Hand-over note, visit to a robot integrator that automates panel finishing

The customer needs an air-driven random orbital sander kit for collaborative robots. It comprises the sander, a hand-operated tool changer, dust extraction and an electric air valve. It replaces hand sanding of painted and filled panels, which is dusty and tiring. They expect to take 1,000 kits a year.

**Robot.** The wrist follows ISO 9409-1-50-4-M6: four M6 on a 50 mm circle, 31.5 mm pilot, 6 mm dowel hole. The robot controls the pressing force itself, from 10 to 40 N. An operator must be able to change tools without loose hand tools and with the hoses still on.

**Room.** Wrist face to sanding face may be 125 mm at most. With the changer closed, nothing may stand more than 55 mm forward of the wrist axis or 55 mm to either side of it. To the rear, 140 mm is allowed, hoses not counted. The wrist can spare 1.8 kg.

**Sanding.** Their proven process uses 76 mm self-adhesive discs with five 7 mm holes on a 46 mm circle, a 4.8 mm orbit, a 209 W motor and no more than 12,000 rpm free speed. They want to turn the speed down by hand at the sander. A pad lifted off the work must not spin up, because it marks the panel when it lands again.

**Supplies.** Oiled air at 6.2 bar, up to 500 L/min, through 1/4 NPT. The vacuum hose ends in a rubber cuff of 24 to 24.5 mm bore. The controller switches 24 V DC at up to 0.5 A. When it stops or loses power, the air must shut off and the line must vent. The hoses are tied to the arm.

**Duty.** About 1,000 hours a year in fine dust. They want to take out and service the motor on their own bench.

---

**What the sanding asks of the tool**

With a friction coefficient of 0.5, 40 N of pressure gives 20 N of drag. On a 2.4 mm crank that is 20 × 2.4 = 48 N mm, or 0.05 N m. The 209 W motor gives 209 / 628 = 0.33 N m at 6,000 rpm, so torque is ample. The harder loads are these:

- Orbiting mass: 90 g on 2.4 mm at 12,000 rpm pulls with 0.09 × 0.0024 × 1,257² = 341 N.
- Tipping at the changer: 20 N × 100 mm of drag, 40 N × 40 mm at the disc's edge and 15 N of weight at about 55 mm make 4.4 N m.

**1. Fit everything between wrist and disc**

The motor stands upright on the wrist axis and drives the pad directly. From the sanding face up, the pad ends at 11 mm, the crank starts at 15.5, the motor cylinder spans 49 to 69, the housing ends at 84, the clamp at 89, the tool plate at 100 and the wrist face is at 110.

The pad bearing sits inside the crank. One double-row bearing, 12 × 28 × 12, takes the tilting load. Two single 8 mm bearings would add 4 mm of height.

Air and dust connections all point to the rear, where the brief gives room.

**2. Keep the valve off the wrist**

The bought 3/2 valve is 115 mm long with its plug and weighs about 0.24 kg with its fittings. On the wrist it would bring 1.5 kg to 1.74, almost the whole allowance, and put a cable in the dust. It is a separate unit, closed at rest. The price is a length of hose that must vent before the motor stops.

**3. Change tools without swinging the hoses**

A twist lock is simple, but a 60° twist would swing the end of the dust port, 126 mm behind the axis, through about 130 mm. Instead the tool plate slides in from the rear, and a quarter-turn lever locks it.

- The plate's 45° rim bears on two seats 125° apart. The rest of the pocket is relieved, so the plate can't rock on a third point.
- The lever's cam, with 12.5 mm throw, presses on a hardened anvil backed by a die spring: 2.6 mm × 114 N/mm = 296 N. The spring takes up wear.
- The cam stops 15° past centre, so that force holds it shut with 296 × 12.5 × sin 15° = 0.96 N m.
- A dowel in a groove takes the motor's reaction: 0.65 N m / 25 mm = 26 N.
- Two ball plungers keep the tool home while the lever is open, with an estimated 20 N. That is too little over its 15 N of weight, so a sprung 3 mm pull pin in the robot plate's side also reaches 2 mm into a notch in the tool plate's rim. It snaps in as the tool slides home, and one hand pulls it out 4 mm while the other draws the tool. The weight, 3 mm from the pin's body, bends it with 15 × 3 = 45 N mm, or 17 N/mm².

Both plates are 7075 aluminium, the lever stainless 420 and the anvil 42CrMo4.

**4. Hold a nylon housing without trusting nylon threads**

Screws from the tool plate straight into the housing would be lighter. On the 50 mm circle they would meet a roof only 3.9 mm thick, under four turns of M6, in a material that creeps. So an aluminium clamp grips the housing's head. A strap holds the front half, a hinge pin the rear, and a squeezed rubber ring keeps an estimated 430 N on them when new, against the 40 N pad load. What tipping leaves of it once the rubber has relaxed must be worked out before release.

**5. A motor that comes out as one cartridge**

Five phenolic vanes run in a 35 × 20 mm rotor inside a 40 mm iron bore, set 2.4 mm off centre. Steel end plates carry the bearings. One lock ring, M55 × 1.5, clamps the stack against the housing's roof.

Air on one side of the rotor presses with about 0.62 × 35 × 20 = 434 N, or 217 N per bearing. Under that load alone the smaller bearing, rated at about 2.7 kN, lasts (2,700 / 217)³ = 1,930 million turns, or 2,700 h at full speed.

A 3.2 mm feed hole and three 3 mm exhaust holes meter the air. There is no governor to wear.

**6. Balance the orbit**

A counterweight in one piece with the shaft gives 217 g mm, key and rotor included, against 90 g × 2.4 = 216 g mm. This balances the force. Pad and weight lie at different heights, so some rocking couple can remain; its size is still to be calculated.

**7. One lip that seals and brakes**

The pad turns freely on its bearing, so drag could spin it up in the air. The TPU shroud has a soft lip that rubs on the pad's top with about 6 N. At 31 mm radius and friction 0.4 that brakes with 0.07 N m. The lip also makes the vacuum draw through the disc's holes: their outer edges sweep to 28.9 mm radius and the lip starts at 30.2.

**8. Two air controls**

A rotary regulator sets the speed over 90°. Ahead of it, a tilting inlet valve is held open by a set screw in the clamp. With the clamp off, its spring shuts it, so a bare sander stays still on the bench.

**How the pieces are made**

At 1,000 kits a year:

- Housing, dust outlet and muffler cap: moulded PA6-GF30, with close bores and threads cut afterwards.
- Shroud: moulded TPU. Pad: nylon backing moulded round a steel stud, then a foamed cushion.
- Shaft, spindle and end plates: 42CrMo4, turned, milled and ground.
- Cylinder: cast iron, bored and ground. Rotor and vanes: machined phenolic laminate.
- Changer plates: machined and anodised aluminium. Clamp: machined aluminium.
- Lever and catch block: milled stainless. Anvil: turned, milled and hardened.
- Stem and tip valve: turned stainless. Valve spring: coiled stainless wire. Regulator: turned and milled acetal.
- Lock ring, seal washer, stud and inlet bushing: free-cutting steel, turned and zinc plated.
- Felts, rubber seat and liner: die-cut.
- Bought: bearings, circlips, die spring, wave washer, key, pins, plungers, O-rings, screws with locking patches, discs, valve and fittings.

**Assembly and service**

1. Build the spindle with its seal and bearing, and fit it in the shaft with a circlip.
2. Put the lock ring and lower bearing on the shaft, bond on the lower plate, then add rotor, vanes, cylinder, upper plate and upper bearing.
3. Slide the cartridge into the housing and tighten the lock ring.
4. Fit regulator, inlet valve, bushing and stem.
5. Snap on the shroud, push on the dust outlet, screw in the muffler and then the pad. A flat 13 mm spanner holds the spindle through the shroud's slot.
6. Add liner, clamp, hinge pin, strap and throttle screw, then the tool plate.
7. Bolt the robot plate to the wrist, slide in the tool, screw the pull pin into the plate's side and shut the lever. Connect air, vacuum and the valve's three-core cable.

For motor service, take off pad, muffler, dust outlet and shroud. Turn the counterweight over one of the lock ring's four holes; the pair square to it is free for a pin spanner.

**Check against the brief**

- Wrist pattern: four M6 on 50 mm, 31.5 mm pilot and 6 mm dowel hole match; the pin for that hole isn't in the model yet and must be added.
- Disc, orbit, inlet: met, 76 mm with five 7 mm holes on 46 mm, 2 × 2.4 = 4.8 mm, 1/4 NPT.
- Height 125 mm: met, 110.
- Front and sides 55 mm: met, 47 and 52. Rear 140 mm: met, 126.5.
- Mass 1.8 kg: met by estimate at 1.5; to be weighed.
- Tool change by hand with hoses on: lever and pull pin need no tools, but the slide needs 76 mm of slack in the tied hoses, which the buyer has yet to confirm.
- Force 10 to 40 N: tipping load 4.4 N m against an estimated 8; to be tested.
- 209 W and 12,000 rpm: to be tested. The estimated free speed is 11,700 rpm, good only to about 15%, so the feed hole may need resizing.
- Air 500 L/min: estimated 420; to be tested.
- Speed set by hand: met, 90° knob.
- No spin-up: to be tested, also with a worn lip.
- Vacuum cuff: met, a 23.6 mm port with a 25 mm bead.
- 24 V, 0.5 A: met, 3 W / 24 V = 0.125 A. Shut and vent on power loss: met, the 3/2 valve at rest shuts the supply and opens the line to its silencer; the stopping time is to be tested.
- 1,000 h a year in fine dust: to be tested. The 2,700 h covers one motor bearing under air load alone. The pad bearing also carries the overhung orbiting pad and may wear first; vane wear is open too. All three bearings first need a life sum that includes drag, tipping and the rocking couple.
- Motor service on the bench: met, the 51.9 mm cartridge passes the housing thread's 53.4 mm core.
- Volume of 1,000 a year: the processes suit it; not costed.

Weak spots still open: little but the pad's foam yields along the tool's axis, so a fault in the robot's force control reaches the panel. I must ask the buyer what force his controller allows in a fault; if it is too much, the changer needs a sprung stage. At a tall wall in front, the clamp stops the disc's edge 6.6 mm short. If his panels have such walls, the clamp's front must be cut back, and so must the lever's tip, which reaches 45.5 mm forward.

design.py (build123d, millimetres) builds the pieces and their assembly, and ends with product, the parts list, where each made piece names the folder of its shop programs. Its other words: bodies: what moves as one, the first standing still; joins: how the copies of a body hold; joints: a tree, each at 0 in the pose drawn; after: joints that move first; holds_by: the pair that keeps a setting, or hand, or load; stops: copies that meet at the end of a range; followers: pushed along until they touch; springs: their two ends; cables: drawn only; order: each copy with the way it comes from, and how far; show: about six seconds of the product at work; stands: false if it is held, hung or bolted down; mounted: what a wall, door or bench holds; comes_out: pulls right out; beside: lies by the product; hosted: borne by the machine named in part_of; part_of: the larger machine; carries: the load of its use; yearly: how many are made in a year; spec: the ratings, loads, sizes and flows of such a product; drives: what moves each axis; tools: tool points with their payload. Part 1 of 4:

FILE: design.py
"""Robotic random orbital sander kit: tool changer, clamp, air sander with dust extraction, and solenoid valve."""

import math

from build123d import *


# Heights named _Z are over the pad's face. The motor's axis is z, and the connections point to -x.
LEAD, EDGE = 0.5, 0.4  # lead-in chamfer of bores, spigots and shaft ends; chamfer of the milled outlines
M3, M4, M6 = 3, 4, 6
M3_CLEAR, M4_CLEAR, M6_CLEAR, M3_DRILL, M4_DRILL, M3_PITCH, M4_PITCH = 3.4, 4.3, 6.4, 2.5, 3.3, 0.5, 0.7

# Wrist flange and tool side of the changer: ISO 9409-1-50-4-M6
FLANGE_Z = 110
BOLT_R, BOLT_ANGLES = 25, (45, 135, 225, 315)
PILOT_D, PILOT_H, PILOT_PLAY = 31.5, 6, 0.04
DOWEL_D, DOWEL_L, DOWEL_DEEP, DOWEL_PLAY, DOWEL_PRESS = 6, 20, 6, 0.03, 0.03
FLANGES = ((15.75, 5.3, 5), (20, M6_CLEAR, DOWEL_D), (BOLT_R, M6_CLEAR, DOWEL_D))  # the 31.5, 40 and 50 circles: radius, screw hole, dowel hole
HEAD_BORE_D, FLANGE_GRIP, FLANGE_SCREW_L, TOOL_SCREW_L = 11, 4, 10, 16  # 6 mm of thread in the wrist when tight
BOSS_STUB_D, BOSS_STUB_L, BOSS_PRESS = 14, 6, 0.04

# Robot plate; depths are under the wrist face
CHANGER_R, CHANGER_H = 41, 18
LOCK_ANGLE, PIVOT_R, PIVOT_D, PIVOT_L = 242, 44.5, 4, 18
LUG_R, LUG_SPREAD, LUG_BLEND = 6.5, 19, 8
NOTCH_ANGLE, NOTCH_FLOOR, NOTCH_W, NOTCH_R, NOTCH_BEVEL = 321, 35.5, 19.5, 3.5, 1.5
SLOT_TOP, SLOT_H, SLOT_FLOOR = 3.5, 11.5, 30
OPTION_SEATS, OPTION_R, OPTION_D, OPTION_DEEP = (73, 280), 36, 8, 7  # blind and empty in this kit
PULL_X, PULL_Y, PULL_DEEP, PULL_D, PULL_STROKE, PULL_NOTCH_W = -10, 33, 12.3, 3, 4, 3.6  # sprung pull pin in the pocket's side wall; it locks the tool in while the lever is open
PULL_ROOM, PULL_ROOM_D, PULL_STEM_D, PULL_THREAD_L, PULL_COLLAR_D, PULL_BODY_L, PULL_KNOB_D, PULL_END = (1.5, 10.2), 4, 2, 7.7, 8, 11.2, 9, 19  # lengths are from its body's inner end
CEILING, SLIDE_PLAY, LAND_PLAY = 10, 0.2, 0.15  # the pocket, open to the rear
SEAT_ANGLES, SEAT_RELIEF = (85, -40), 0.25  # the taper bears at these two seats and is relieved elsewhere, so the tool can't rock
MOUTH_X, MOUTH_L = -17.5, 12  # lead-in that blunts the pocket's far horn
KEY_GROOVE_W, KEY_MOUTH_W, KEY_GROOVE_DEEP, KEY_GROOVE_L = 6.06, 12, 2.8, 8  # it narrows from its mouth and turns the tool into line
CLICK_AT, CLICK_D, CLICK_RAMP_D, CLICK_SET_BACK = (-24, 9.5), 2, 5, 0.15  # two ball plungers keep the tool home while the lever is open

# Tool plate
TOOL_R, TOOL_NECK_R, TOOL_H, TOOL_NECK_H = 32.5, 30, 11, 4
TOOL_TAPER = TOOL_R - TOOL_NECK_R
TOOL_SPIGOT_L, TOOL_BORE_D, TOOL_HEAD_DEEP, DOWEL_PROUD = 3, 10, 3.6, 2.5

# Anvil: the hard, sprung head in the tool plate that the lever's cam bears on
ANVIL_H, ANVIL_D, ANVIL_PLAY, ANVIL_SHANK_L, ANVIL_TAP_DEEP, ANVIL_DRILL_DEEP = 6, 8, 0.1, 11, 7.5, 9
ANVIL_HEAD_T, ANVIL_HEAD_H, ANVIL_SIDES, ANVIL_GAP, ANVIL_CORNER_R = 3, 4.5, (-7, 4.3), 0.2, 0.5  # the long side meets the cam first and draws the tool in
ANVIL_LIFT, ANVIL_RESERVE = 0.4, 1  # how far the shut cam has pushed it in, and how much further it can go
DIE_SPRING_D, DIE_SPRING_BORE, DIE_SPRING_FREE, DIE_SPRING_L = 8, 4, 15, 12.4  # 114 N/mm: 250 N with the lever open, 296 N shut, 345 N at the dead point
ANVIL_FLOOR_T, ANVIL_SCREW_L, ANVIL_KEY_D = 2, 20, 6  # the screw holds the spring's preload while the tool is off
ANVIL_ROOM_SIDES, ANVIL_ROOM_R, CAM_PLAY = (-12, 5.3), 2.6, 0.4

# Lever, about its pivot, and catch block
LEVER_H, LEVER_HUB_R, LEVER_T, LEVER_SWING, PIVOT_PLAY = 11.3, 5.3, 5.6, 90, 0.03
LEVER_FLARE_ANGLE, LEVER_TIP, LEVER_TIP_R = 305, (43.3, -30.8), 2.2
CAM_L, CAM_R, CAM_H, THRUST_ANGLE, CAM_PAST_CENTRE = 12.5, 4, 4.6, 48, 15  # greased; about 30 N at the lever's tip, both ways
HEEL_L, HEEL_R, ROOT_R = 3.5, 1.5, 1.6
DETENT_R, DETENT_DEEP = 1.6, 0.6
CATCH_SCREW = (34.6, 9.7)  # along the lock's radius, and to each side of it
CATCH_W, CATCH_H, CATCH_R, CATCH_GAP = 26, 6, 5, 0.15
CATCH_HEAD_D, CATCH_SCREW_L = 9, 8
PLUNGER_D, PLUNGER_L, PLUNGER_BALL, PLUNGER_STROKE = 4, 9, 2.5, 0.8

# Clamp
CLAMP_Z = FLANGE_Z - CEILING - TOOL_H
CLAMP_FRONT, CLAMP_SHOULDER, CLAMP_REAR = 47, -51, -71
CLAMP_HALF, TONGUE_HALF, CLAMP_CORNER_R, SHOULDER_R, TONGUE_R = 34, 22, 20, 5.5, 1.5
CLAMP_UNDER_Z, STRAP_Z, EAR_Z = 70.5, 68.5, 66
CLAMP_STEP_X, EAR_X = -1.5, -61
STRAP_T, STRAP_END_X, STRAP_R = 6, 2, 30.8
STRAP_SCREWS, STRAP_SCREW_L, STRAP_HEAD_D, STRAP_HEAD_DEEP = ((22.5, -28), (37.5, 0), (22.5, 28)), 20, 8, 6.3
HINGE_X, HINGE_Z, HINGE_PIN_D, HINGE_PIN_L = -66, 69.5, 3, 50
HEAD_PLAY, FORK_PLAY, FORK_X, FORK_Z, FORK_R = 0.2, 0.15, -58.5, 75, 3.2  # pockets for the sander's head and lugs
LINER_T, LINER_SQUEEZE, LINER_D, LINER_BORE = 3, 0.6, 42, 34  # 60 Shore A: about 430 N onto strap and hinge pin

# Air motor
ORBIT = 2.4  # half of the 4.8 mm (3/16 inch) orbit
CRANK_ANGLE = 150
CARTRIDGE_D, CARTRIDGE_PLAY = 52, 0.06
CYLINDER_Z, CYLINDER_BORE, BORE_OFFSET, BORE_ANGLE = 49, 40, 2.4, 20
ROTOR_D, ROTOR_H, ROTOR_BORE, END_PLAY = 35, 20, 11, 0.04
CYLINDER_H = ROTOR_H + 2 * END_PLAY
VANES, VANE_T, VANE_W, VANE_L, VANE_RELIEF, VANE_SLOT_W, VANE_SLOT_R = 5, 2, 9.8, 19.9, 2.5, 2.1, 7.5
ROTOR_HOLE_D, ROTOR_HOLE_R = 6, 12.5
KEY_W, KEY_L, KEY_SHAFT_DEEP, KEY_HUB_DEEP, KEYWAY_R = 3, 16, 1.8, 2.3, 1.3  # DIN 6885 A; the rotor's keyway is milled, so its round corners lie behind the key
LINE_PIN_D, LINE_PIN_L, LINE_PIN_R, LINE_PIN_ANGLE, LINE_PIN_HOLE = 3, 26, 22.5, 195, 3.1
GUIDE_PIN_D, GUIDE_PIN_L, GUIDE_PIN_R, GUIDE_ANGLE = 2, 10, 27, 70  # clocks the cartridge all the way in; being hollow, it also vents the upper bearing
GUIDE_GROOVE_R, GUIDE_GROOVE_W, GUIDE_MOUTH_W = 27.2, 2.1, 4
FEED_Z, FEED_D, FEED_SEAL, FEED_SEAT_D, FEED_SEAT_R = 55, 5, (6, 2), 9.8, 24.25  # the seat grips the greased ring by its rim
METER_D = 3.2  # the cylinder's feed hole and its exhaust holes meter the air: they keep the free speed under 12,000 rpm with the regulator full open
RISER_D, RISER_R = 4, 21.2
KIDNEY_W, KIDNEY_R, KIDNEY_ANGLES, KIDNEY_DEEP = 5, 19.8, (142, 167), 3
EXHAUST_HOLES, EXHAUST_HOLE_D = ((-18, 7), (-51, 13), (-84, 10)), 3  # angle, height
CHANNEL_R, CHANNEL_ANGLES, CHANNEL_H, CHANNEL_END_R = 22, (-22, -140), 14, 12.5
PLATE_T, PLATE_WEB, PLATE_RELIEF, SHAFT_GAP = 4, 2.5, 0.3, 0.1
KICK_R, KICK_ANGLES, KICK_W, KICK_DEEP = 10, (95, 160), 2, 1  # a land of 1.2 mm stays between it and the keyway
KICK_FEED_ANGLE = 145  # where the groove leaves the inlet port: it crosses the vanes aslant, so none can drop into it
LOWER_BEARING, UPPER_BEARING, PAD_BEARING = (12, 28, 8), (10, 22, 6), (12, 28, 12)  # bore, outside, width
LOWER_BOSS_D, UPPER_BOSS_D, BOSS_OVER = 34, 27, 0.35
BEARING_PRESS = 0.005  # k5 on the journals and K6 in the crank, for bearings with C3 clearance
BEARING_BOND, BEARING_SLIP = 0.02, 0.01  # the lower outer ring is bonded and locates the shaft; the upper one floats on a wave washer
UPPER_WEB, WAVE_D, WAVE_BORE, WAVE_T, WAVE_H = 2, 21.6, 17.8, 0.3, 1.2  # the washer is 2.1 high when free
LOWER_BEARING_Z = CYLINDER_Z - PLATE_WEB - LOWER_BEARING[2]
UPPER_BEARING_Z = CYLINDER_Z + CYLINDER_H + UPPER_WEB + WAVE_H
ROOF_Z = CYLINDER_Z + CYLINDER_H + PLATE_T
LOCK_THREAD, LOCK_PITCH, LOCK_H, LOCK_LIP, LOCK_LIP_BORE = 55, 1.5, 8.7, 1, 19  # the feed O-ring passes inside the crests; the ring has a locking patch
LOCK_HOLES, LOCK_HOLE_D, LOCK_HOLE_R, LOCK_HOLE_DEEP = 4, 4, 23, 3
LOCK_SEAL, LOCK_GROOVE_W, LOCK_GROOVE_DEEP = (37, 2), 2.65, 1.5  # about 400 N, which keeps the stack shut if the housing swells or creeps
LOCK_Z = CYLINDER_Z - PLATE_T - LOCK_H
FELT_T, MOTOR_FELT_D = 1, 33.5

# Shaft with counterweight, and pad spindle
SHAFT_Z, CRANK_D, CRANK_H, COLLAR_D, SHAFT_END = 15.5, 34, 20.2, 16, 2.1
WEIGHT_R, WEIGHT_H, WEIGHT_HALF_ANGLE = 24, 6.9, 60  # 217 g mm with key and rotor, against 90 g of spindle, bearing and pad on the 2.4 mm offset
POCKET_DEEP, POCKET_RELIEF_D, POCKET_RELIEF = 16.4, 20, 2.3
BORE_CLIP = dict(groove=29.4, slot=1.3, t=1.2, lug=4.8, back=2.9, hole=2, gap=5.4)  # DIN 472 28 x 1.2
SHAFT_CLIP = dict(groove=9.6, slot=1.1, t=1, lug=3.3, back=1.8, hole=1.5, wide=3, gap=2.4)  # DIN 471 10 x 1, also on the regulator
SPINDLE_CLIP = dict(groove=11.5, slot=1.1, t=1, lug=3.3, back=1.8, hole=1.7, wide=3.4, gap=3.3)  # DIN 471 12 x 1
PAD_BEARING_Z = SHAFT_Z + POCKET_DEEP - PAD_BEARING[2]
SEAL_WASHER_T, SEAL_WASHER_BORE, SEAL_RECESS_D, SEAL_RECESS = 1.8, 16.5, 24, 1
SPINDLE_FLANGE_D, SPINDLE_FLANGE_H, SPINDLE_FLATS, SPINDLE_FLATS_H, SPINDLE_NECK_D, SPINDLE_END = 17.5, 3, 13, 3.5, 15.5, 1.9
PAD_THREAD, PAD_PITCH, SPINDLE_TAP_DEEP, SPINDLE_DRILL_D, SPINDLE_DRILL_DEEP = 7.94, 1.058, 10.5, 6.9, 13  # 5/16-24 UNF

# Pad
PAD_D, PAD_TOP_D, PAD_TOP_Z, DISC_T, FACE_T = 76, 70, 11, 0.5, 0.8
DUST_HOLES, DUST_HOLE_D, DUST_HOLE_R = 5, 7, 23
BACKING_D, BACKING_T, BACKING_HUB_D, BACKING_HUB_H = 68, 2, 27, 3.5
STUD_HEX, STUD_HEAD_T, STUD_COLLAR_D, STUD_L = 18, 2, 15, 9.5
PAD_WASHER_D, PAD_WASHER_BORE, PAD_WASHER_T = 19, 8.2, 1
SPINDLE_Z = PAD_TOP_Z + PAD_WASHER_T

# Housing
DRAFT, BORE_STOCK = 1, 0.25
WAIST_R, WAIST_Z = 30, 40
HEAD_R, HEAD_RIM_Z, HEAD_TOP_R, HEAD_Z, DOME_R, DOME_Z, DOME_WALL = 32.2, 71, 28, 77, 17, 84, 3
SKIRT_R, SKIRT_Z = 39.8, 22.5
SKIRT_SHOULDER, SKIRT_CONE = ((38.2, 25.3), (35.2, 26.5)), ((34, 26.7), (33.4, 27.6), (32.5, 34))  # radius and height, upward
SKIRT_CROWN, SKIRT_STEP = ((32.1, 35.7), (31.2, 37)), ((30.6, 37.1), (30.6, 37.4), (31, 37.6), (30.9, 38.3), (30.5, 39.7))  # a groove, and a band under the ribs
SKIRT_INSIDE = ((28.2, 36), (29.3, 33.5), (30.3, 25.5), (31.5, 23.8), (34.8, 22))
SPIGOT_R, SPIGOT_Z, SNAP_R, SNAP_H = 37.5, 18, 38.2, 2
RIB_ANGLES, RIB_HEIGHTS, RIB_H, RIB_FOOT, RIB_CREST = (40, 60, 80, 100, 120), (44, 54, 64), 0.5, 1.8, 0.4
RIB_BORDER, SEAM_W, SEAM_H = 1.6, 0.5, 0.15  # the first rib is so much wider; the seam runs down the front
ARM_Z, ARM_END_X, BARREL_R, EXHAUST_Y = 52, -71, 11.5, -18
INLET_Y = 7
SCOOP_ANGLE, SCOOP_R, SCOOP_BLEND = 236, 12, 3
PORT_THREAD, PORT_PITCH, PORT_TAP_DEEP, PORT_DRILL_D, PORT_DEEP = 18, 1.5, 10.5, 16.5, 13.5  # M18 x 1.5 in both barrels
PORT_CORE_D, PORT_SEAL_D, PORT_SEAL_L, THROAT_D = 16, 18.1, 2.3, 8
FLUE_X, FLUE_Y, FLUE_Z = -40, -19.5, 46.5  # the exhaust passage passes behind the finger scoop
REGULATOR_X, REGULATOR_D, REGULATOR_BOSS_R, REGULATOR_Z, REGULATOR_BOSS_H = -49.5, 12, 9, 39, 26
NECK_R, ROOT_X = 4.5, -30.3
REGULATOR_TOP_D, REGULATOR_STEP = 10, 20.5  # the bore is stepped, so the upper O-ring clears the cross holes on its way in
STOP_W, STOP_R, STOP_ARC, STOP_H = 2.2, 7.6, 25, 2  # lug that stops the knob
HINGE_LUG_T, HINGE_LUG_SPAN, HINGE_LUG_R, HINGE_LUG_HOLE = 3, 12, 3.5, 3.2
FEED_ANGLE = 180 - math.degrees(math.asin(INLET_Y / (CARTRIDGE_D / 2)))

# Throttle and regulator
REGULATOR_PLAY, REGULATOR_TURN, KNOB_R, KNOB_H, REGULATOR_END, REGULATOR_FLOAT = 0.1, 90, 8.5, 5, 2.7, 0.25
KNOB_TAB_R, KNOB_TAB_W, KNOB_BLEND, STOP_SLOT_W = 15, 4, 3.5, 2.5  # about 4 N at the tab
REGULATOR_SEALS, REGULATOR_GROOVES, REGULATOR_GROOVE_W = ((9.1, 1.6), (7.1, 1.6)), (5.5, 23.8), 2.15
SEAL_STRETCH = 0.05  # the regulator's and the stem's O-rings are greased, and squeezed 11 to 12% so that they slide
SHUTTER_Y, WINDOW_FROM, WINDOW_H = 2.6, 8, 11
STEM_D, STEM_PLAY, STEM_L, THROTTLE_SCREW_L = 4, 0.06, 17.9, 20  # the throttle is full open with the screw flush
STEM_SEAL, STEM_GROOVE, STEM_GROOVE_W = (2.2, 1), 10.5, 1.4
SEAT_D, SEAT_BORE, SEAT_T, SEAT_SQUEEZE = 16.4, 7.5, 2, 0.4
TIP_D, TIP_T, TIP_PIN_D, TIP_PIN_L, TIP_TILT = 12.8, 1.5, 2.5, 11.5, 12  # the bushing's bore guides its rim
TIP_FLUTES, TIP_FLUTE_D, TIP_FLUTE_R = 6, 5, 7.2  # the air passes the rim through these
TIP_HINGE = 1.7  # it turns about a line this far from the seat, as it rocks and settles on the bore
SEAT_X = ARM_END_X + PORT_DEEP - SEAT_T
BUSHING_HEX, BUSHING_HEX_L, BUSHING_NOSE_D, BUSHING_NOSE_L, BUSHING_SEAL = 20, 15, 16, 2.5, (15.5, 1.5)
BUSHING_L, BUSHING_GROOVE_W = PORT_DEEP - SEAT_T + SEAT_SQUEEZE, 2.15
VALVE_ROOM_D, VALVE_ROOM_L, SPRING_ROOM_D, SPRING_ROOM_L = 13, 5, 10.5, 11.5
NPT_D, NPT_PITCH, NPT_DEEP = 13.7, 1.411, 10  # 1/4 NPT
NPT_MOUTH_D, NPT_TAPER, NPT_THREAD_H, NPT_DRILL_D, NPT_DRILL_DEEP = 13.6, 1 / 16, 0.98, 11, 13  # ASME B1.20.1: major diameter at the hand-tight plane, taper, depth of thread
SPRING_D, SPRING_WIRE, SPRING_COILS, SPRING_FREE = 10, 0.9, 3, 13  # 9 N shut, 13 N open

# Shroud, dust outlet and muffler
SHROUD_R, SHROUD_TOP_R, SHROUD_Z, SHROUD_WALL, SHROUD_GRIP = 42, 41, 7, 2, 0.2
SHROUD_LIP_R, SHROUD_KNEE_R, SHROUD_LIP_T, SHROUD_LIP_GAP = 30.2, 37.3, 1.2, 0.3  # a soft lip over the pad makes the vacuum draw through its holes
BRAKE_W, BRAKE_PRESS = 1, 0.5  # the lip's edge rubs on the pad with about 6 N, so that it can't run up off the work
SPANNER_W, SPANNER_H = 28, 3.2  # slot on the far side for the flat 13 mm pad spanner; it also bleeds air to carry the dust
TUBE_D, TUBE_SLOPE, TUBE_MOUTH = 16.8, 24, (-65, 26.8)  # x and z where the tube leaves the socket
TUBE_BORE, TUBE_L, SOCKET_D, SOCKET_BORE, SOCKET_DEEP, SOCKET_PASSAGE = 13.5, 38, 20, 16.5, 8, 12
TUBE_FLARE = ((14, 0, 0), (22, 1, 0.1), (28, 2.9, 0.7), (33, 4.6, 1.9), (TUBE_L, 6, 3.8))  # along the tube; how far it has spread toward the middle, and upward
DUST_MOUTH_ANGLES, DUST_MOUTH_R = (184, 222), 39.5  # ring and spigot are cut away here, so the tube keeps its area into the shroud
RING_R, RING_T, RING_BLEND, RING_BORE = 13, 3, 1, 18.4
DUST_DROP, DUST_R, DUST_WALL, DUST_L, DUST_BEND_X = 24.5, 11.8, 2, 55.5, -17  # takes the rubber cuff of a 1 inch vacuum hose, bore 24 to 24.5, which grips on the bead
DUST_TAPER = 1.6  # the port narrows toward its bend, with its top level
DUST_NECK_X, DUST_NECK_DROP, DUST_NECK = -7, 21.5, (9.7, 9)  # between port and socket: half width and half height
BEAD_R, BEAD_L, GUSSET_L, GUSSET_TOP = 12.5, 3.5, 36, 7
CAP_R, CAP_L, CAP_STUB_L, CAP_BORE, CAP_END_T, CAP_PLAY = 11.8, 19, 12, 13.5, 2, 0.2
CAP_FLUTES, CAP_FLUTE_R, CAP_FLUTE_DEEP, CAP_FLUTE_L = 6, 5, 0.9, 12
MUFFLER_BORE, MUFFLER_RINGS, MUFFLER_T = 9.5, 6, 4  # felt rings line a clear way through, about 0.1 bar at full flow

VALVE_AT, VALVE_YAW = (18, 150, 0), 77
VALVE_L, VALVE_W, VALVE_H = 45, 35, 22
VALVE_PORT_X, VALVE_HOLES, VALVE_HOLE_D = 11, ((-13, 10.5), (13, 10.5)), 4.3
VALVE_CAP_L, VALVE_PILOT_L, VALVE_PLATE_T, COIL_L, COIL_W, COIL_NUT_D, COIL_NUT_L = 7, 23.5, 1.5, 28, 31, 17, 6
VALVE_SCREWS, VALVE_SCREW_SINK = ((-13, 17.5), (13, 4.5)), 3
COIL_X = VALVE_L / 2 + VALVE_PILOT_L + VALVE_PLATE_T
GASKET_T, PLUG_W, PLUG_H, GLAND_D, GLAND_L = 1.5, 26, 21, 14, 10
PLUG_COVER, GLAND_BLOCK_L = 8, 7
SPOOL_D, SPOOL_STEM_D, SPOOL_END, SPOOL_STROKE, GALLERY_D, GALLERY_W, AIRWAY_D = 10, 6, 22.5, 3.5, 13, 8.4, 7
FITTING_IN, SILENCER_D, SILENCER_L, SILENCER_DISC_D = 8, 15, 12.5, 12
QUICK_PLUG = [(6, 3), (6, 20), (4.5, 21.5), (4.5, 24), (6, 25), (6, 27.5), (4.8, 29), (4.8, 35), (4.3, 36)]  # radius, and length from the valve's face
CABLE_D, CORE_D = 5.5, 1.8
COIL_CENTRE, COIL_YAW, COIL_AXES = (9, 201), 29, (90, 145)
COIL_TURNS = ((-4, 13), (0, 3), (-6, 3), (-12, 3), (-18, 3), (-24, 3), (-15, 8), (-3, 8))  # each turn: out from the rim, height
CABLE_BOW, CABLE_END = (28, 292, 16), (-95, 261, 14)
CORES = (("#9db52a plastic", (-71, 303, 26)), ("black plastic", (-73, 298, 21.5)), ("black plastic", (-71.5, 297, 18.5)))  # earth, plus, 0 V: colour and end
CORE_WAY, BARE_D, BARE_L = (0.6, 1, 0.15), 1.2, 6  # the two black cores are stripped


def polar(r, angle):
    return r * math.cos(math.radians(angle)), r * math.sin(math.radians(angle))


def turned_by(point, angle):
    return polar(math.hypot(*point), math.degrees(math.atan2(point[1], point[0])) + angle)


def half_section(points):
    """The half section of a round piece, from its (radius, height) corners."""
    with BuildSketch(Plane.XZ) as section:
        with BuildLine():
            Polyline(*points, close=True)
        make_face()
    return section.sketch


def along_x(x, y, z):
    """A plane whose normal points to +x."""
    return Plane((x, y, z), x_dir=(0, 1, 0), z_dir=(1, 0, 0))


def radial(r, angle, z):
    """A plane at that radius whose normal points away from the axis."""
    return Plane((*polar(r, angle), z), x_dir=(*polar(1, angle + 90), 0), z_dir=(*polar(1, angle), 0))


def washer(outside, bore, thickness):
    with BuildPart() as ring:
        with BuildSketch():
            Circle(outside / 2)
            Circle(bore / 2, mode=Mode.SUBTRACT)
        extrude(amount=thickness)
    return ring.part


# ---------------------------------------------------------------- Tool changer
PIVOT = polar(PIVOT_R, LOCK_ANGLE)
BOLTS = [polar(BOLT_R, angle) for angle in BOLT_ANGLES]
CATCH_SCREWS = [turned_by((CATCH_SCREW[0], side * CATCH_SCREW[1]), LOCK_ANGLE) for side in (-1, 1)]
LEVER_OUTER_R = LEVER_HUB_R - PIVOT[1]
LEVER_INNER_R = LEVER_OUTER_R - LEVER_T
LEVER_Z = FLANGE_Z - SLOT_TOP - (SLOT_H + LEVER_H) / 2
LAND_H = TOOL_H - TOOL_NECK_H - TOOL_TAPER
LAND_R, LIP_R, LAND_Z = TOOL_R + LAND_PLAY, TOOL_NECK_R + LAND_PLAY, LAND_PLAY - CEILING - LAND_H
POCKET_WALLS = [(90, SEAT_RELIEF + SLIDE_PLAY), *[(angle, SEAT_RELIEF) for angle in SEAT_ANGLES], (-90, SEAT_RELIEF + SLIDE_PLAY)]
CLICKS = [(CLICK_AT[0], side * CLICK_AT[1]) for side in (-1, 1)]
CLICK_RAMPS = [(-math.sqrt(CHANGER_R**2 - y**2) - LEAD, y) for _, y in CLICKS]
CATCH_T = PIVOT_R - LEVER_HUB_R - CATCH_GAP - SLOT_FLOOR


def robot_plate_outline():
    feet = [polar(CHANGER_R - LEAD, LOCK_ANGLE + side * LUG_SPREAD) for side in (-1, 1)]
    reach = math.dist(PIVOT, feet[0])
    spread = math.degrees(math.atan2(feet[1][1] - PIVOT[1], feet[1][0] - PIVOT[0]) - math.acos(LUG_R / reach)) + 360 - LOCK_ANGLE
    crowns = [Vector(PIVOT) + Vector(polar(LUG_R, LOCK_ANGLE + side * spread)) for side in (-1, 1)]
    with BuildSketch() as outline:
        with BuildLine():
            Polyline(crowns[0], feet[0], feet[1], crowns[1])
            ThreePointArc(crowns[1], polar(PIVOT_R + LUG_R, LOCK_ANGLE), crowns[0])
        make_face()
        Circle(CHANGER_R)
        fillet([v for v in outline.vertices() if min(math.dist((v.X, v.Y), foot) for foot in feet) < 2], LUG_BLEND)
        with Locations(polar(NOTCH_FLOOR + NOTCH_W / 2, NOTCH_ANGLE)):  # room for a finger behind the lever
            RectangleRounded(NOTCH_W, NOTCH_W, NOTCH_R, rotation=NOTCH_ANGLE, mode=Mode.SUBTRACT)
        corner = math.sqrt(CHANGER_R**2 - NOTCH_W**2 / 4)
        bevel = [(corner - NOTCH_BEVEL, NOTCH_W / 2 - LEAD), (corner + NOTCH_BEVEL, NOTCH_W / 2 - LEAD + 2 * NOTCH_BEVEL)]
        Polygon(*[(x, -y) for x, y in bevel], *bevel[::-1], align=None, rotation=NOTCH_ANGLE, mode=Mode.SUBTRACT)
    return outline.sketch


def crossing(one, other):
    """Where two lines meet; each is the angle of its normal and its distance from the axis."""
    (first, near), (second, far) = one, other
    turn = math.radians(second - first)
    return turned_by((near, (far - near * math.cos(turn)) / math.sin(turn)), first)


POCKET_CENTRES = [crossing(*walls) for walls in zip(POCKET_WALLS, POCKET_WALLS[1:])]


def pocket_outline(radius):
    """Two seats that touch a circle of this radius, with slightly smaller arcs between them and the walls of the slide."""
    with BuildSketch() as outline:
        Polygon((-CHANGER_R, POCKET_CENTRES[-1][1]), *POCKET_CENTRES[::-1], (-CHANGER_R, POCKET_CENTRES[0][1]), align=None)
        offset(amount=radius - SEAT_RELIEF)
    return outline.sketch


def screw_rows():
    with BuildSketch() as rows:
        for radius, hole, _ in FLANGES:
            with Locations(*[polar(radius, angle) for angle in BOLT_ANGLES]):
                Circle(hole / 2)
    return rows.sketch


def dowel_row():
    with BuildSketch() as row:
        for radius, _, hole in FLANGES:
            with Locations((radius, 0)):
                Circle(hole / 2)
    return row.sketch


def head_slots():
    inner = FLANGES[0][0]
    with BuildSketch() as slots:
        with PolarLocations((inner + BOLT_R) / 2, len(BOLT_ANGLES), BOLT_ANGLES[0]):
            SlotCenterToCenter(BOLT_R - inner, HEAD_BORE_D)
    return slots.sketch


def key_groove():
    end = BOLT_R + LEAD
    with BuildSketch() as groove:
        with BuildLine():
            Polyline((end, KEY_GROOVE_W / 2), (end - KEY_GROOVE_L, KEY_GROOVE_W / 2), (-CHANGER_R, KEY_MOUTH_W / 2), (-CHANGER_R - KEY_GROOVE_W, KEY_MOUTH_W / 2), (-CHANGER_R - KEY_GROOVE_W, 0))
            mirror(about=Plane.XZ)
            ThreePointArc((end, KEY_GROOVE_W / 2), (end + KEY_GROOVE_W / 2, 0), (end, -KEY_GROOVE_W / 2))
        make_face()
    return groove.sketch


def mouth_lead_in():
    with BuildSketch() as corner:
        Polygon((MOUTH_X, LIP_R - LEAD), (MOUTH_X - MOUTH_L, LIP_R - LEAD + MOUTH_L), (MOUTH_X - 2 * MOUTH_L, LIP_R - LEAD), align=None)
    return corner.sketch


def make_robot_plate():
    with BuildPart() as plate:
        extrude(robot_plate_outline(), -CHANGER_H)
        chamfer(plate.faces().sort_by(Axis.Z)[-1].edges(), EDGE)
        # undercut pocket for the tool plate, and the groove that clocks it
        extrude(Plane.XY.offset(LAND_Z) * pocket_outline(LAND_R), -CEILING - LAND_Z, mode=Mode.SUBTRACT)
        extrude(Plane.XY.offset(LAND_Z - TOOL_TAPER) * pocket_outline(LIP_R), TOOL_TAPER, taper=-45, mode=Mode.SUBTRACT)
        extrude(Plane.XY.offset(-CHANGER_H) * pocket_outline(LIP_R), CHANGER_H - CEILING, mode=Mode.SUBTRACT)
        extrude(Plane.XY.offset(-CEILING) * mouth_lead_in(), CHANGER_H - CEILING, dir=(0, 0, -1), mode=Mode.SUBTRACT)
        extrude(Plane.XY.offset(-CEILING) * key_groove(), KEY_GROOVE_DEEP, dir=(0, 0, 1), mode=Mode.SUBTRACT)
        for places, d, angle in ((CLICKS, CLICK_D, 45), (CLICK_RAMPS, CLICK_RAMP_D, 30)):  # seats of the plungers' balls, and their ramps in the rim
            with Locations(*[(x, y, -CEILING) for x, y in places]):
                Cone(d / 2, 0, d / 2 * math.tan(math.radians(angle)), align=(Align.CENTER, Align.CENTER, Align.MIN), mode=Mode.SUBTRACT)
        # slot for the lever's hub and the catch block, running on round the rim for the lever's arm
        with BuildSketch(Plane.XY.offset(-SLOT_TOP)):
            Polygon((0, 0), polar(2 * CHANGER_R, LOCK_ANGLE), polar(2 * CHANGER_R, NOTCH_ANGLE), align=None)
            Circle(LEVER_INNER_R, mode=Mode.SUBTRACT)
            with Locations(polar(SLOT_FLOOR + CHANGER_R, LOCK_ANGLE)):
                Rectangle(2 * CHANGER_R, 2 * CHANGER_R, rotation=LOCK_ANGLE)
        extrude(amount=-SLOT_H, mode=Mode.SUBTRACT)
        # wrist pattern
        extrude(screw_rows(), CEILING, dir=(0, 0, -1), mode=Mode.SUBTRACT)
        extrude(Plane.XY.offset(-FLANGE_GRIP) * head_slots(), CHANGER_H - FLANGE_GRIP, dir=(0, 0, -1), mode=Mode.SUBTRACT)
        extrude(dowel_row(), DOWEL_DEEP, dir=(0, 0, -1), mode=Mode.SUBTRACT)
        CounterSinkHole(BOSS_STUB_D / 2, BOSS_STUB_D / 2 + LEAD, CEILING, 90)
        with Locations(*[polar(OPTION_R, angle) for angle in OPTION_SEATS]):
            Hole(OPTION_D / 2, OPTION_DEEP)
        with Locations(Plane((PULL_X, CHANGER_R, -PULL_DEEP), z_dir=(0, 1, 0))):
            Hole(M6 / 2, CHANGER_R - TOOL_R)
        with Locations(PIVOT):
            CounterSinkHole((PIVOT_D - DOWEL_PRESS) / 2, PIVOT_D / 2 + 0.3, CHANGER_H, 90)
        with Locations(*CATCH_SCREWS):
            CounterSinkHole(M4_CLEAR / 2, CATCH_HEAD_D / 2, SLOT_TOP, 90)
    return plate.part


BOSS_PROFILE = [(0, PILOT_H), ((PILOT_D - PILOT_PLAY) / 2 - LEAD, PILOT_H), ((PILOT_D - PILOT_PLAY) / 2, PILOT_H - LEAD), ((PILOT_D - PILOT_PLAY) / 2, 0),
                ((BOSS_STUB_D + BOSS_PRESS) / 2, 0), ((BOSS_STUB_D + BOSS_PRESS) / 2, LEAD - BOSS_STUB_L), (BOSS_STUB_D / 2 - LEAD, -BOSS_STUB_L), (0, -BOSS_STUB_L)]


def make_pilot_boss():
    with BuildPart() as boss:
        revolve(half_section(BOSS_PROFILE), Axis.Z)
    return boss.part


TOOL_PROFILE = [((PILOT_D - PILOT_PLAY) / 2 - LEAD, -TOOL_SPIGOT_L), ((PILOT_D - PILOT_PLAY) / 2, LEAD - TOOL_SPIGOT_L), ((PILOT_D - PILOT_PLAY) / 2, 0),
                (TOOL_NECK_R, 0), (TOOL_NECK_R, TOOL_NECK_H), (TOOL_R, TOOL_NECK_H + TOOL_TAPER), (TOOL_R, TOOL_H - LEAD), (TOOL_R - LEAD, TOOL_H)]
CAM_CENTRE = polar(CAM_L, THRUST_ANGLE + CAM_PAST_CENTRE)  # from the pivot
CAM_AT = (PIVOT[0] + CAM_CENTRE[0], PIVOT[1] + CAM_CENTRE[1])
THRUST = Vector(polar(1, THRUST_ANGLE))
ANVIL_FACE = CAM_L * math.cos(math.radians(CAM_PAST_CENTRE)) + CAM_R  # this and the next three: from the pivot, along the thrust
ANVIL_BACK = ANVIL_FACE + ANVIL_HEAD_T + ANVIL_SHANK_L
SPRING_FLOOR = ANVIL_BACK + DIE_SPRING_L
SCREW_FLOOR = SPRING_FLOOR + ANVIL_FLOOR_T


def on_thrust(along, z=ANVIL_H):
    """A plane across the anvil's axis, with y up."""
    return Plane(Vector(*PIVOT, z) + THRUST * along, x_dir=(*polar(1, THRUST_ANGLE + 90), 0), z_dir=THRUST)


def anvil_room():
    """The notch in the tool plate's rim for the anvil's head."""
    with BuildSketch() as room:
        with Locations(Location((*PIVOT, 0), THRUST_ANGLE) * Pos(CAM_L / 2, ANVIL_ROOM_SIDES[0])):
            RectangleRounded(ANVIL_FACE + ANVIL_HEAD_T + ANVIL_RESERVE - CAM_L / 2, ANVIL_ROOM_SIDES[1] - ANVIL_ROOM_SIDES[0], ANVIL_ROOM_R, align=Align.MIN)
    return room.sketch


def make_tool_plate():
    with BuildPart() as plate:
        revolve(half_section([(TOOL_BORE_D / 2, -TOOL_SPIGOT_L), *TOOL_PROFILE, (TOOL_BORE_D / 2, TOOL_H)]), Axis.Z)
        with Locations(*[(x, y, TOOL_H) for x, y in BOLTS]):
            CounterBoreHole(M6_CLEAR / 2, HEAD_BORE_D / 2, TOOL_HEAD_DEEP, TOOL_H)
        with Locations((BOLT_R, 0, TOOL_H)):
            CounterSinkHole((DOWEL_D - DOWEL_PRESS) / 2, DOWEL_D / 2 + 0.3, TOOL_H, 90)
        with Locations(*[(x, y, TOOL_H) for x, y in CLICKS]):
            Hole(PLUNGER_D / 2, TOOL_H)
        with BuildSketch(Plane.XY.offset(TOOL_H + CEILING - PULL_DEEP - PULL_NOTCH_W / 2)):  # notch for the pull pin, above the taper
            SlotCenterPoint((PULL_X, TOOL_R), (PULL_X, PULL_Y - PULL_STROKE), PULL_NOTCH_W)
        extrude(amount=TOOL_H, mode=Mode.SUBTRACT)
        # room for the cam and the anvil's head, bore for its shank and spring, and the way to its screw
        with Locations((*CAM_AT, TOOL_H)):
            Hole(CAM_R + CAM_PLAY, TOOL_H - ANVIL_H + ANVIL_GAP)
        extrude(Plane.XY.offset(ANVIL_H - ANVIL_GAP) * anvil_room(), TOOL_H, mode=Mode.SUBTRACT)
        for d, start, length in ((ANVIL_D + ANVIL_PLAY, 0, SPRING_FLOOR), (M3_CLEAR, SPRING_FLOOR, ANVIL_FLOOR_T), (ANVIL_KEY_D, SCREW_FLOOR, 2 * TOOL_R)):
            with BuildSketch(on_thrust(start)):
                Circle(d / 2)
            extrude(amount=length, mode=Mode.SUBTRACT)
    return plate.part


ANVIL_L = ANVIL_HEAD_T + ANVIL_SHANK_L
ANVIL_SHANK = [(ANVIL_D / 2 - 0.3, ANVIL_L), (ANVIL_D / 2, ANVIL_L - 0.3), (ANVIL_D / 2, ANVIL_HEAD_T)]


def drill_point(d):
    return d / 2 / math.tan(math.radians(59))


def anvil_head():
    with BuildSketch() as head:
        with Locations((ANVIL_SIDES[0], ANVIL_GAP)):
            RectangleRounded(ANVIL_SIDES[1] - ANVIL_SIDES[0], ANVIL_HEAD_H, ANVIL_CORNER_R, align=Align.MIN)
    return head.sketch


def make_anvil():
    """z = 0 is the face for the cam; the head stands above the shank's axis, in the lever's height."""
    hole = [(0, ANVIL_L - ANVIL_DRILL_DEEP - drill_point(M3_DRILL)), (M3_DRILL / 2, ANVIL_L - ANVIL_DRILL_DEEP), (M3_DRILL / 2, ANVIL_L - ANVIL_TAP_DEEP),
            (M3 / 2, ANVIL_L - ANVIL_TAP_DEEP), (M3 / 2, ANVIL_L)]
    with BuildPart() as anvil:
        extrude(anvil_head(), ANVIL_HEAD_T)
        revolve(half_section([*hole, *ANVIL_SHANK, (0, ANVIL_HEAD_T)]), Axis.Z)
    return anvil.part


def make_anvil_spring():
    return washer(DIE_SPRING_D, DIE_SPRING_BORE, DIE_SPRING_L)


def lever_arm():
    """Hub and curved arm, about the pivot."""
    def at(point):
        return Vector(point) - Vector(PIVOT)

    way = polar(1, LEVER_FLARE_ANGLE + 90)
    with BuildSketch() as arm:
        with BuildLine():
            ends = []
            for radius, side in ((LEVER_OUTER_R, -1), (LEVER_INNER_R, 1)):
                Line((0, -radius - PIVOT[1]), at((0, -radius)))
                RadiusArc(at((0, -radius)), at(polar(radius, LEVER_FLARE_ANGLE)), -radius)
                ends.append(at(LEVER_TIP) + Vector(polar(side * LEVER_TIP_R, 78)))
                TangentArc(at(polar(radius, LEVER_FLARE_ANGLE)), ends[-1], tangent=way)
            ThreePointArc(ends[0], at(LEVER_TIP) + Vector(polar(LEVER_TIP_R, -12)), ends[1])
            Line((0, -LEVER_HUB_R), (0, LEVER_T - LEVER_HUB_R))
        make_face()
        Circle(LEVER_HUB_R)
    return arm.sketch


def lever_cam_outline():
    """The lower level, with the cam nose, which presses on the anvil past the dead point."""
    nose = Vector(CAM_CENTRE)
    lean = math.degrees(math.acos((LEVER_HUB_R - CAM_R) / nose.length))
    sides = [THRUST_ANGLE + CAM_PAST_CENTRE + side * lean for side in (-1, 1)]
    with BuildSketch() as level:
        add(lever_arm())
        with BuildLine():
            flanks = [Line(polar(LEVER_HUB_R, angle), nose + Vector(polar(CAM_R, angle))) for angle in sides]
            ThreePointArc(flanks[0] @ 1, nose + nose.normalized() * CAM_R, flanks[1] @ 1)
            Polyline(flanks[0] @ 0, (0, 0), flanks[1] @ 0)
        make_face()
        fillet(level.vertices().sort_by_distance((LEVER_HUB_R, LEVER_T - LEVER_HUB_R, 0))[0], 2 * ROOT_R)
    return level.sketch


def lever_heel_outline():
    """The upper level, with the notch for the catch and the heel that meets the catch block when the lever is open."""
    face = LOCK_ANGLE - 180 + LEVER_SWING - math.degrees(math.asin(CATCH_GAP / HEEL_L))
    corner = Vector(turned_by((LEVER_HUB_R - HEEL_R, HEEL_L), face))
    back = math.degrees(math.atan2(corner.Y, corner.X) + math.acos((LEVER_HUB_R - HEEL_R) / corner.length))
    with BuildSketch() as level:
        add(lever_arm())
        with BuildLine():
            flanks = [Line(polar(LEVER_HUB_R, angle), corner + Vector(polar(HEEL_R, angle))) for angle in (face, back)]
            RadiusArc(flanks[0] @ 1, flanks[1] @ 1, -HEEL_R)
            Polyline(flanks[0] @ 0, (0, 0), flanks[1] @ 0)
        make_face()
        fillet(level.vertices().sort_by_distance((LEVER_HUB_R, LEVER_T - LEVER_HUB_R, 0))[0], ROOT_R)
        with Locations(polar(LEVER_HUB_R - DETENT_DEEP + DETENT_R, LOCK_ANGLE - 180)):
            Circle(DETENT_R, mode=Mode.SUBTRACT)
    return level.sketch


def make_lever():
    with BuildPart() as lever:
        extrude(lever_cam_outline(), CAM_H, dir=(0, 0, 1))
        extrude(Plane.XY.offset(CAM_H) * lever_heel_outline(), LEVER_H - CAM_H, dir=(0, 0, 1))
        chamfer(lever.edges().group_by(Axis.Z)[0] + lever.edges().group_by(Axis.Z)[-1], EDGE)
        with Locations((0, 0, LEVER_H)):
            CounterSinkHole((PIVOT_D + PIVOT_PLAY) / 2, PIVOT_D / 2 + 0.3, LEVER_H, 90)
    return lever.part


CATCH_HOLES = [(CATCH_SCREW[0] - SLOT_FLOOR, side * CATCH_SCREW[1]) for side in (-1, 1)]


def catch_outline():
    """x runs out along the lock's radius from the block's back."""
    with BuildSketch() as outline:
        Rectangle(CATCH_T, CATCH_W, align=(Align.MIN, Align.CENTER))
        fillet(outline.vertices().group_by(Axis.X)[-1], CATCH_R)
    return outline.sketch


def make_catch_block():
    with BuildPart() as block:
        extrude(catch_outline(), -CATCH_H)
        with Locations(*CATCH_HOLES):
            Hole(M4 / 2, CATCH_H)
        with Locations(along_x(CATCH_T, 0, -CATCH_H / 2)):
            Hole(PLUNGER_D / 2, CATCH_T)
    return block.part


# ---------------------------------------------------------------- Clamp
def clamp_outline():
    with BuildSketch() as outline:
        with BuildLine():
            Polyline((CLAMP_FRONT, 0), (CLAMP_FRONT, CLAMP_HALF), (CLAMP_SHOULDER, CLAMP_HALF), (CLAMP_SHOULDER, TONGUE_HALF), (CLAMP_REAR, TONGUE_HALF), (CLAMP_REAR, 0))
            mirror(about=Plane.XZ)
        make_face()
        for x, radius in ((CLAMP_FRONT, CLAMP_CORNER_R), (CLAMP_SHOULDER, SHOULDER_R), (CLAMP_REAR, TONGUE_R)):
            fillet([v for v in outline.vertices() if abs(v.X - x) < 0.01 and abs(v.Y) > TONGUE_HALF - 0.01], radius)
    return outline.sketch


def fork_outline():
    """The slot that takes the housing's hinge lugs."""
    with BuildSketch() as slot:
        with Locations((FORK_X, INLET_Y)):
            RectangleRounded(2 * (FORK_X - CLAMP_REAR), HINGE_LUG_SPAN + 2 * FORK_PLAY, FORK_R, align=(Align.MAX, Align.CENTER))
    return slot.sketch


POCKET_Z = HEAD_Z + LINER_T - LINER_SQUEEZE
DOME_ROOM = (DOME_R + 1, DOME_Z + 1)


def make_clamp_body():
    """z = 0 is the top face."""
    under, strap, ear = CLAMP_UNDER_Z - CLAMP_Z, STRAP_Z - CLAMP_Z, EAR_Z - CLAMP_Z
    with BuildPart() as clamp:
        extrude(clamp_outline(), -ear, dir=(0, 0, -1))
        chamfer(clamp.faces().sort_by(Axis.Z)[-1].edges(), EDGE)
        with BuildSketch(Plane.XZ):  # steps of the underside
            Polygon((EAR_X, ear), (CLAMP_FRONT, ear), (CLAMP_FRONT, strap), (CLAMP_STEP_X, strap), (CLAMP_STEP_X, under), (EAR_X, under), align=None)
        extrude(amount=CLAMP_HALF, both=True, mode=Mode.SUBTRACT)
        for radius, floor in ((HEAD_R + HEAD_PLAY, POCKET_Z), DOME_ROOM):
            with BuildSketch(Plane.XY.offset(ear)):
                Circle(radius)
            extrude(amount=floor - EAR_Z, mode=Mode.SUBTRACT)
        extrude(Plane.XY.offset(ear) * fork_outline(), FORK_Z - EAR_Z, mode=Mode.SUBTRACT)
        CounterSinkHole(PILOT_D / 2, PILOT_D / 2 + LEAD, -ear, 90)
        with Locations(*BOLTS, (REGULATOR_X, INLET_Y)):
            Hole(M6 / 2, -ear)
        with Locations((BOLT_R, 0)):
            CounterSinkHole((DOWEL_D + DOWEL_PLAY) / 2, DOWEL_D / 2 + 0.3, -ear, 90)
        with Locations(*STRAP_SCREWS):
            CounterBoreHole(M4_CLEAR / 2, STRAP_HEAD_D / 2, STRAP_HEAD_DEEP, -ear)
        with Locations(Plane((HINGE_X, -TONGUE_HALF, HINGE_Z - CLAMP_Z), z_dir=(0, -1, 0))):
            Hole(HINGE_PIN_D / 2, 2 * TONGUE_HALF)
    return clamp.part


def strap_outline():
    with BuildSketch() as outline:
        add(clamp_outline())
        with Locations((STRAP_END_X, 0)):
            Rectangle(2 * CLAMP_FRONT, 3 * CLAMP_HALF, align=(Align.MIN, Align.CENTER), mode=Mode.INTERSECT)
        Circle(STRAP_R, mode=Mode.SUBTRACT)
        fillet(outline.vertices().group_by(Axis.X)[0], 1)
    return outline.sketch


def make_clamp_strap():
    with BuildPart() as strap:
        extrude(strap_outline(), STRAP_T, dir=(0, 0, -1))
        chamfer(strap.edges().group_by(Axis.Z)[0] + strap.edges().group_by(Axis.Z)[-1], EDGE)
        with Locations(*STRAP_SCREWS):
            Hole(M4 / 2, STRAP_T)
    return strap.part


def make_head_liner():
    return washer(LINER_D, LINER_BORE, LINER_T)


# ---------------------------------------------------------------- Housing
BORE_R = CARTRIDGE_D / 2
THREAD_FROM_Z, THREAD_TO_Z = LOCK_Z + 0.2, CYLINDER_Z - 3.5
LOCK_CORE_R, BORE_LEAD = LOCK_THREAD / 2 - 0.541 * LOCK_PITCH, 1.5  # a cone leads the feed O-ring from the crests into the bore, which centres both end plates
MOULDED_BORE_R = BORE_R - BORE_STOCK
MOTOR_BORE = [(LOCK_THREAD / 2 + 1, THREAD_FROM_Z - 1), (LOCK_THREAD / 2, THREAD_FROM_Z), (LOCK_THREAD / 2, THREAD_TO_Z), (LOCK_CORE_R, THREAD_TO_Z),
              (BORE_R, THREAD_TO_Z + BORE_LEAD), (BORE_R, ROOF_Z)]
STOP_ANGLES = (270 - STOP_ARC / 2, 270 + STOP_ARC / 2)
REGULATOR_BORE = [(REGULATOR_D / 2, 0), (REGULATOR_D / 2, REGULATOR_STEP), (REGULATOR_TOP_D / 2, REGULATOR_STEP), (REGULATOR_TOP_D / 2, REGULATOR_BOSS_H)]
REGULATOR_CORE = [(REGULATOR_D / 2 + 0.4, 0), (REGULATOR_D / 2 - BORE_STOCK + 0.1, 1), (REGULATOR_D / 2 - BORE_STOCK - 0.1, REGULATOR_STEP),
                  (REGULATOR_TOP_D / 2 - BORE_STOCK + 0.1, REGULATOR_STEP + 1.5), (REGULATOR_TOP_D / 2 - BORE_STOCK, REGULATOR_BOSS_H)]  # both lead-ins are moulded


def regulator_room(profile):
    with BuildPart() as room:
        section = Pos(REGULATOR_X, INLET_Y, REGULATOR_Z) * half_section([(0, 0), *profile, (0, REGULATOR_BOSS_H)])
        revolve(section, Axis((REGULATOR_X, INLET_Y, 0), (0, 0, 1)))
    return room.part


def housing_wall():
    """Half section of the motor housing as moulded: skirt, waist, head and bearing dome."""
    with BuildSketch(Plane.XZ) as section:
        with BuildLine():
            Polyline((SPIGOT_R - 2.5, SPIGOT_Z), (SPIGOT_R, SPIGOT_Z), (SNAP_R, SPIGOT_Z + 1), (SNAP_R, SPIGOT_Z + SNAP_H), (SPIGOT_R, SPIGOT_Z + SNAP_H), (SPIGOT_R, SKIRT_Z), (SKIRT_R, SKIRT_Z))
            ThreePointArc((SKIRT_R, SKIRT_Z), *SKIRT_SHOULDER)
            Polyline(SKIRT_SHOULDER[-1], *SKIRT_CONE)
            ThreePointArc(SKIRT_CONE[-1], *SKIRT_CROWN)
            Polyline(SKIRT_CROWN[-1], *SKIRT_STEP, (WAIST_R, WAIST_Z), (WAIST_R, STRAP_Z), (HEAD_R, STRAP_Z), (HEAD_R, HEAD_RIM_Z), (HEAD_TOP_R, HEAD_Z),
                     (DOME_R, HEAD_Z), (DOME_R - 0.3, DOME_Z - 2), (DOME_R - 2.3, DOME_Z), (0, DOME_Z), (0, DOME_Z - DOME_WALL),
                     (DOME_R - DOME_WALL - 0.2, DOME_Z - DOME_WALL), (DOME_R - DOME_WALL, ROOF_Z - BORE_STOCK), (MOULDED_BORE_R - 0.35, ROOF_Z - BORE_STOCK),
                     (MOULDED_BORE_R, THREAD_FROM_Z), *SKIRT_INSIDE, (SPIGOT_R - 2.5, SPIGOT_Z))
        make_face()
    return section.sketch

def housing_ribs():
    """The grid on both sides of the waist, and the seam between them."""
    rib = [(WAIST_R - 0.3, -RIB_FOOT / 2 - 0.4), (WAIST_R + RIB_H, -RIB_CREST / 2), (WAIST_R + RIB_H, RIB_CREST / 2), (WAIST_R - 0.3, RIB_FOOT / 2 + 0.4)]
    with BuildPart() as grid:
        with BuildSketch(Plane.XY.offset(WAIST_Z - 1)):
            for angle in RIB_ANGLES:
                Polygon(*rib, align=None, rotation=angle)
            Polygon(*[(r, along - RIB_BORDER) for r, along in rib[:2]], *rib[2:], align=None, rotation=RIB_ANGLES[0])
        extrude(amount=STRAP_Z - WAIST_Z + 2)
        for z in RIB_HEIGHTS:
            hoop = half_section([(r - 0.1, z + along) for r, along in rib]).rotate(Axis.Z, RIB_ANGLES[0])
            revolve(hoop, Axis.Z, RIB_ANGLES[-1] - RIB_ANGLES[0])
        mirror(about=Plane.XZ)
        with BuildSketch(Plane.XY.offset(WAIST_Z - 1)):
            Polygon((WAIST_R - SEAM_H, -SEAM_W), (WAIST_R + SEAM_H, 0), (WAIST_R - SEAM_H, SEAM_W), align=None)
        extrude(amount=STRAP_Z - WAIST_Z + 2)
    return grid.part


def housing_arm():
    """Exhaust and inlet barrels, regulator boss and hinge lugs, solid."""
    with BuildPart() as arm:
        with BuildSketch(along_x(ARM_END_X, EXHAUST_Y, ARM_Z)):
            Circle(BARREL_R)
        extrude(amount=-ARM_END_X - WAIST_R / 2)
        with Locations((*polar(WAIST_R + SCOOP_R - 0.3, SCOOP_ANGLE), ARM_Z)):  # finger scoop
            Cylinder(SCOOP_R, 3 * BARREL_R, mode=Mode.SUBTRACT)
        fillet(arm.edges().filter_by(GeomType.BSPLINE), SCOOP_BLEND)
        for y, back, swell in ((EXHAUST_Y, 0, 0.02), (0, 0.2, 0.2), (INLET_Y, 0.28, 0.1)):  # root, between the exhaust barrel and the waist
            with BuildSketch(Plane.XZ.offset(-y)):
                with Locations((ROOT_X + back, ARM_Z)):
                    Rectangle(WAIST_R / 2, 2 * (BARREL_R + swell), align=(Align.MIN, Align.CENTER))
        loft(ruled=True)
        with BuildSketch(along_x(ARM_END_X, INLET_Y, ARM_Z)):
            Circle(BARREL_R)
        extrude(amount=PORT_DEEP + 1)
        with Locations(along_x(ARM_END_X + PORT_DEEP + 1, INLET_Y, ARM_Z)):
            Cone(BARREL_R, REGULATOR_BOSS_R - 2, 5, align=(Align.CENTER, Align.CENTER, Align.MIN))
        with BuildSketch(along_x(REGULATOR_X, 0, FEED_Z)):  # neck round the feed, tied to the exhaust barrel
            with Locations((INLET_Y, 0)):
                Circle(NECK_R - 0.02)
            Polygon((EXHAUST_Y, -NECK_R - 0.4), (INLET_Y, -NECK_R), (INLET_Y, -0.2), (EXHAUST_Y, -0.2), align=None)
        extrude(amount=-REGULATOR_X - WAIST_R / 2)
        with BuildSketch(Plane((REGULATOR_X, INLET_Y, ARM_Z))) as boss:
            Circle(REGULATOR_BOSS_R)
        extrude(amount=REGULATOR_BOSS_H / 2, both=True, taper=DRAFT)
        extrude(Plane((REGULATOR_X, INLET_Y, REGULATOR_Z)) * arc_slot(STOP_R, STOP_ANGLES, STOP_W), STOP_H, both=True)
        for side in (-1, 1):
            with BuildSketch(Plane((HINGE_X, INLET_Y + side * (HINGE_LUG_SPAN - HINGE_LUG_T) / 2, ARM_Z + BARREL_R - 2.5))):
                Rectangle(2 * HINGE_LUG_R, HINGE_LUG_T)
            extrude(amount=HINGE_Z + HINGE_LUG_R - ARM_Z - BARREL_R + 2.5, taper=DRAFT / 2)
        chamfer(arm.edges().group_by(Axis.Z)[-1].filter_by(Axis.Y), 1.5)
        revolve(half_section([(0, WAIST_Z - 5), (WAIST_R - 1.5, WAIST_Z - 5), (WAIST_R - 1.5, STRAP_Z), (0, STRAP_Z)]), Axis.Z, mode=Mode.SUBTRACT)
    return arm.part


def housing_airways():
    """What the rear cores leave: exhaust passage, inlet bore, throat and feed."""
    with BuildPart() as airways:
        with BuildSketch(along_x(ARM_END_X, EXHAUST_Y, ARM_Z)):
            Circle(PORT_CORE_D / 2)
        extrude(amount=-ARM_END_X - WAIST_R / 2, taper=DRAFT / 2)
        with BuildSketch(Plane.XY.offset(ARM_Z)):
            Polygon((FLUE_X - 8, EXHAUST_Y - BARREL_R), (0, EXHAUST_Y - BARREL_R), (0, FLUE_Y + 0.4), (FLUE_X + 8, FLUE_Y), align=None)
        extrude(amount=BARREL_R, both=True, mode=Mode.SUBTRACT)
        with Locations((0, 0, FLUE_Z)):  # it enters the bore above the lock ring
            Cylinder(WAIST_R - 0.5, BARREL_R, align=(Align.CENTER, Align.CENTER, Align.MAX), mode=Mode.SUBTRACT)
        for bore, z, length in ((PORT_CORE_D, ARM_Z, PORT_DEEP - BORE_STOCK), (THROAT_D, ARM_Z, REGULATOR_X - ARM_END_X), (FEED_D + 0.5, FEED_Z, -ARM_END_X - WAIST_R * 2 / 3)):
            with BuildSketch(along_x(ARM_END_X, INLET_Y, z)):
                Circle(bore / 2)
            extrude(amount=length, taper=DRAFT / 2)
    return airways.part


def guide_groove():
    """The guide pin's way up the motor bore; it narrows toward the roof."""
    with BuildPart() as groove:
        for z, radius, width in ((THREAD_FROM_Z - 1, LOCK_THREAD / 2 + 0.1, GUIDE_MOUTH_W), (ROOF_Z - BORE_STOCK, GUIDE_GROOVE_R, GUIDE_GROOVE_W)):
            with BuildSketch(Plane((*polar(radius, GUIDE_ANGLE), z), x_dir=(*polar(1, GUIDE_ANGLE), 0))):
                Rectangle(radius - BORE_R + 1, width, align=(Align.MAX, Align.CENTER))
        loft(ruled=True)
    return groove.part


def dust_mouth(profile):
    """A cut of this half section, across the tube's mouth."""
    with BuildPart() as mouth:
        revolve(half_section(profile).rotate(Axis.Z, DUST_MOUTH_ANGLES[0]), Axis.Z, DUST_MOUTH_ANGLES[1] - DUST_MOUTH_ANGLES[0])
    return mouth.part


def spigot_notch():
    return dust_mouth([(WAIST_R, SPIGOT_Z), (SNAP_R + 0.3, SPIGOT_Z), (SNAP_R + 0.2, SKIRT_Z), (WAIST_R, SKIRT_Z)])


def housing_moulding():
    with BuildPart() as housing:
        revolve(housing_wall(), Axis.Z)
        with BuildSketch(Plane.XZ):  # a flat on the head, over the arm
            Polygon((0.1 - WAIST_R, STRAP_Z - 1), (0.3 - WAIST_R, HEAD_Z), (-2 * HEAD_R, HEAD_Z), (-2 * HEAD_R, STRAP_Z - 1), align=None)
        extrude(amount=HEAD_R, both=True, mode=Mode.SUBTRACT)
        add(housing_ribs())
        add(housing_arm())
        add(housing_airways(), mode=Mode.SUBTRACT)
        add(regulator_room(REGULATOR_CORE), mode=Mode.SUBTRACT)
        add(guide_groove(), mode=Mode.SUBTRACT)
        add(spigot_notch(), mode=Mode.SUBTRACT)
    return housing.part
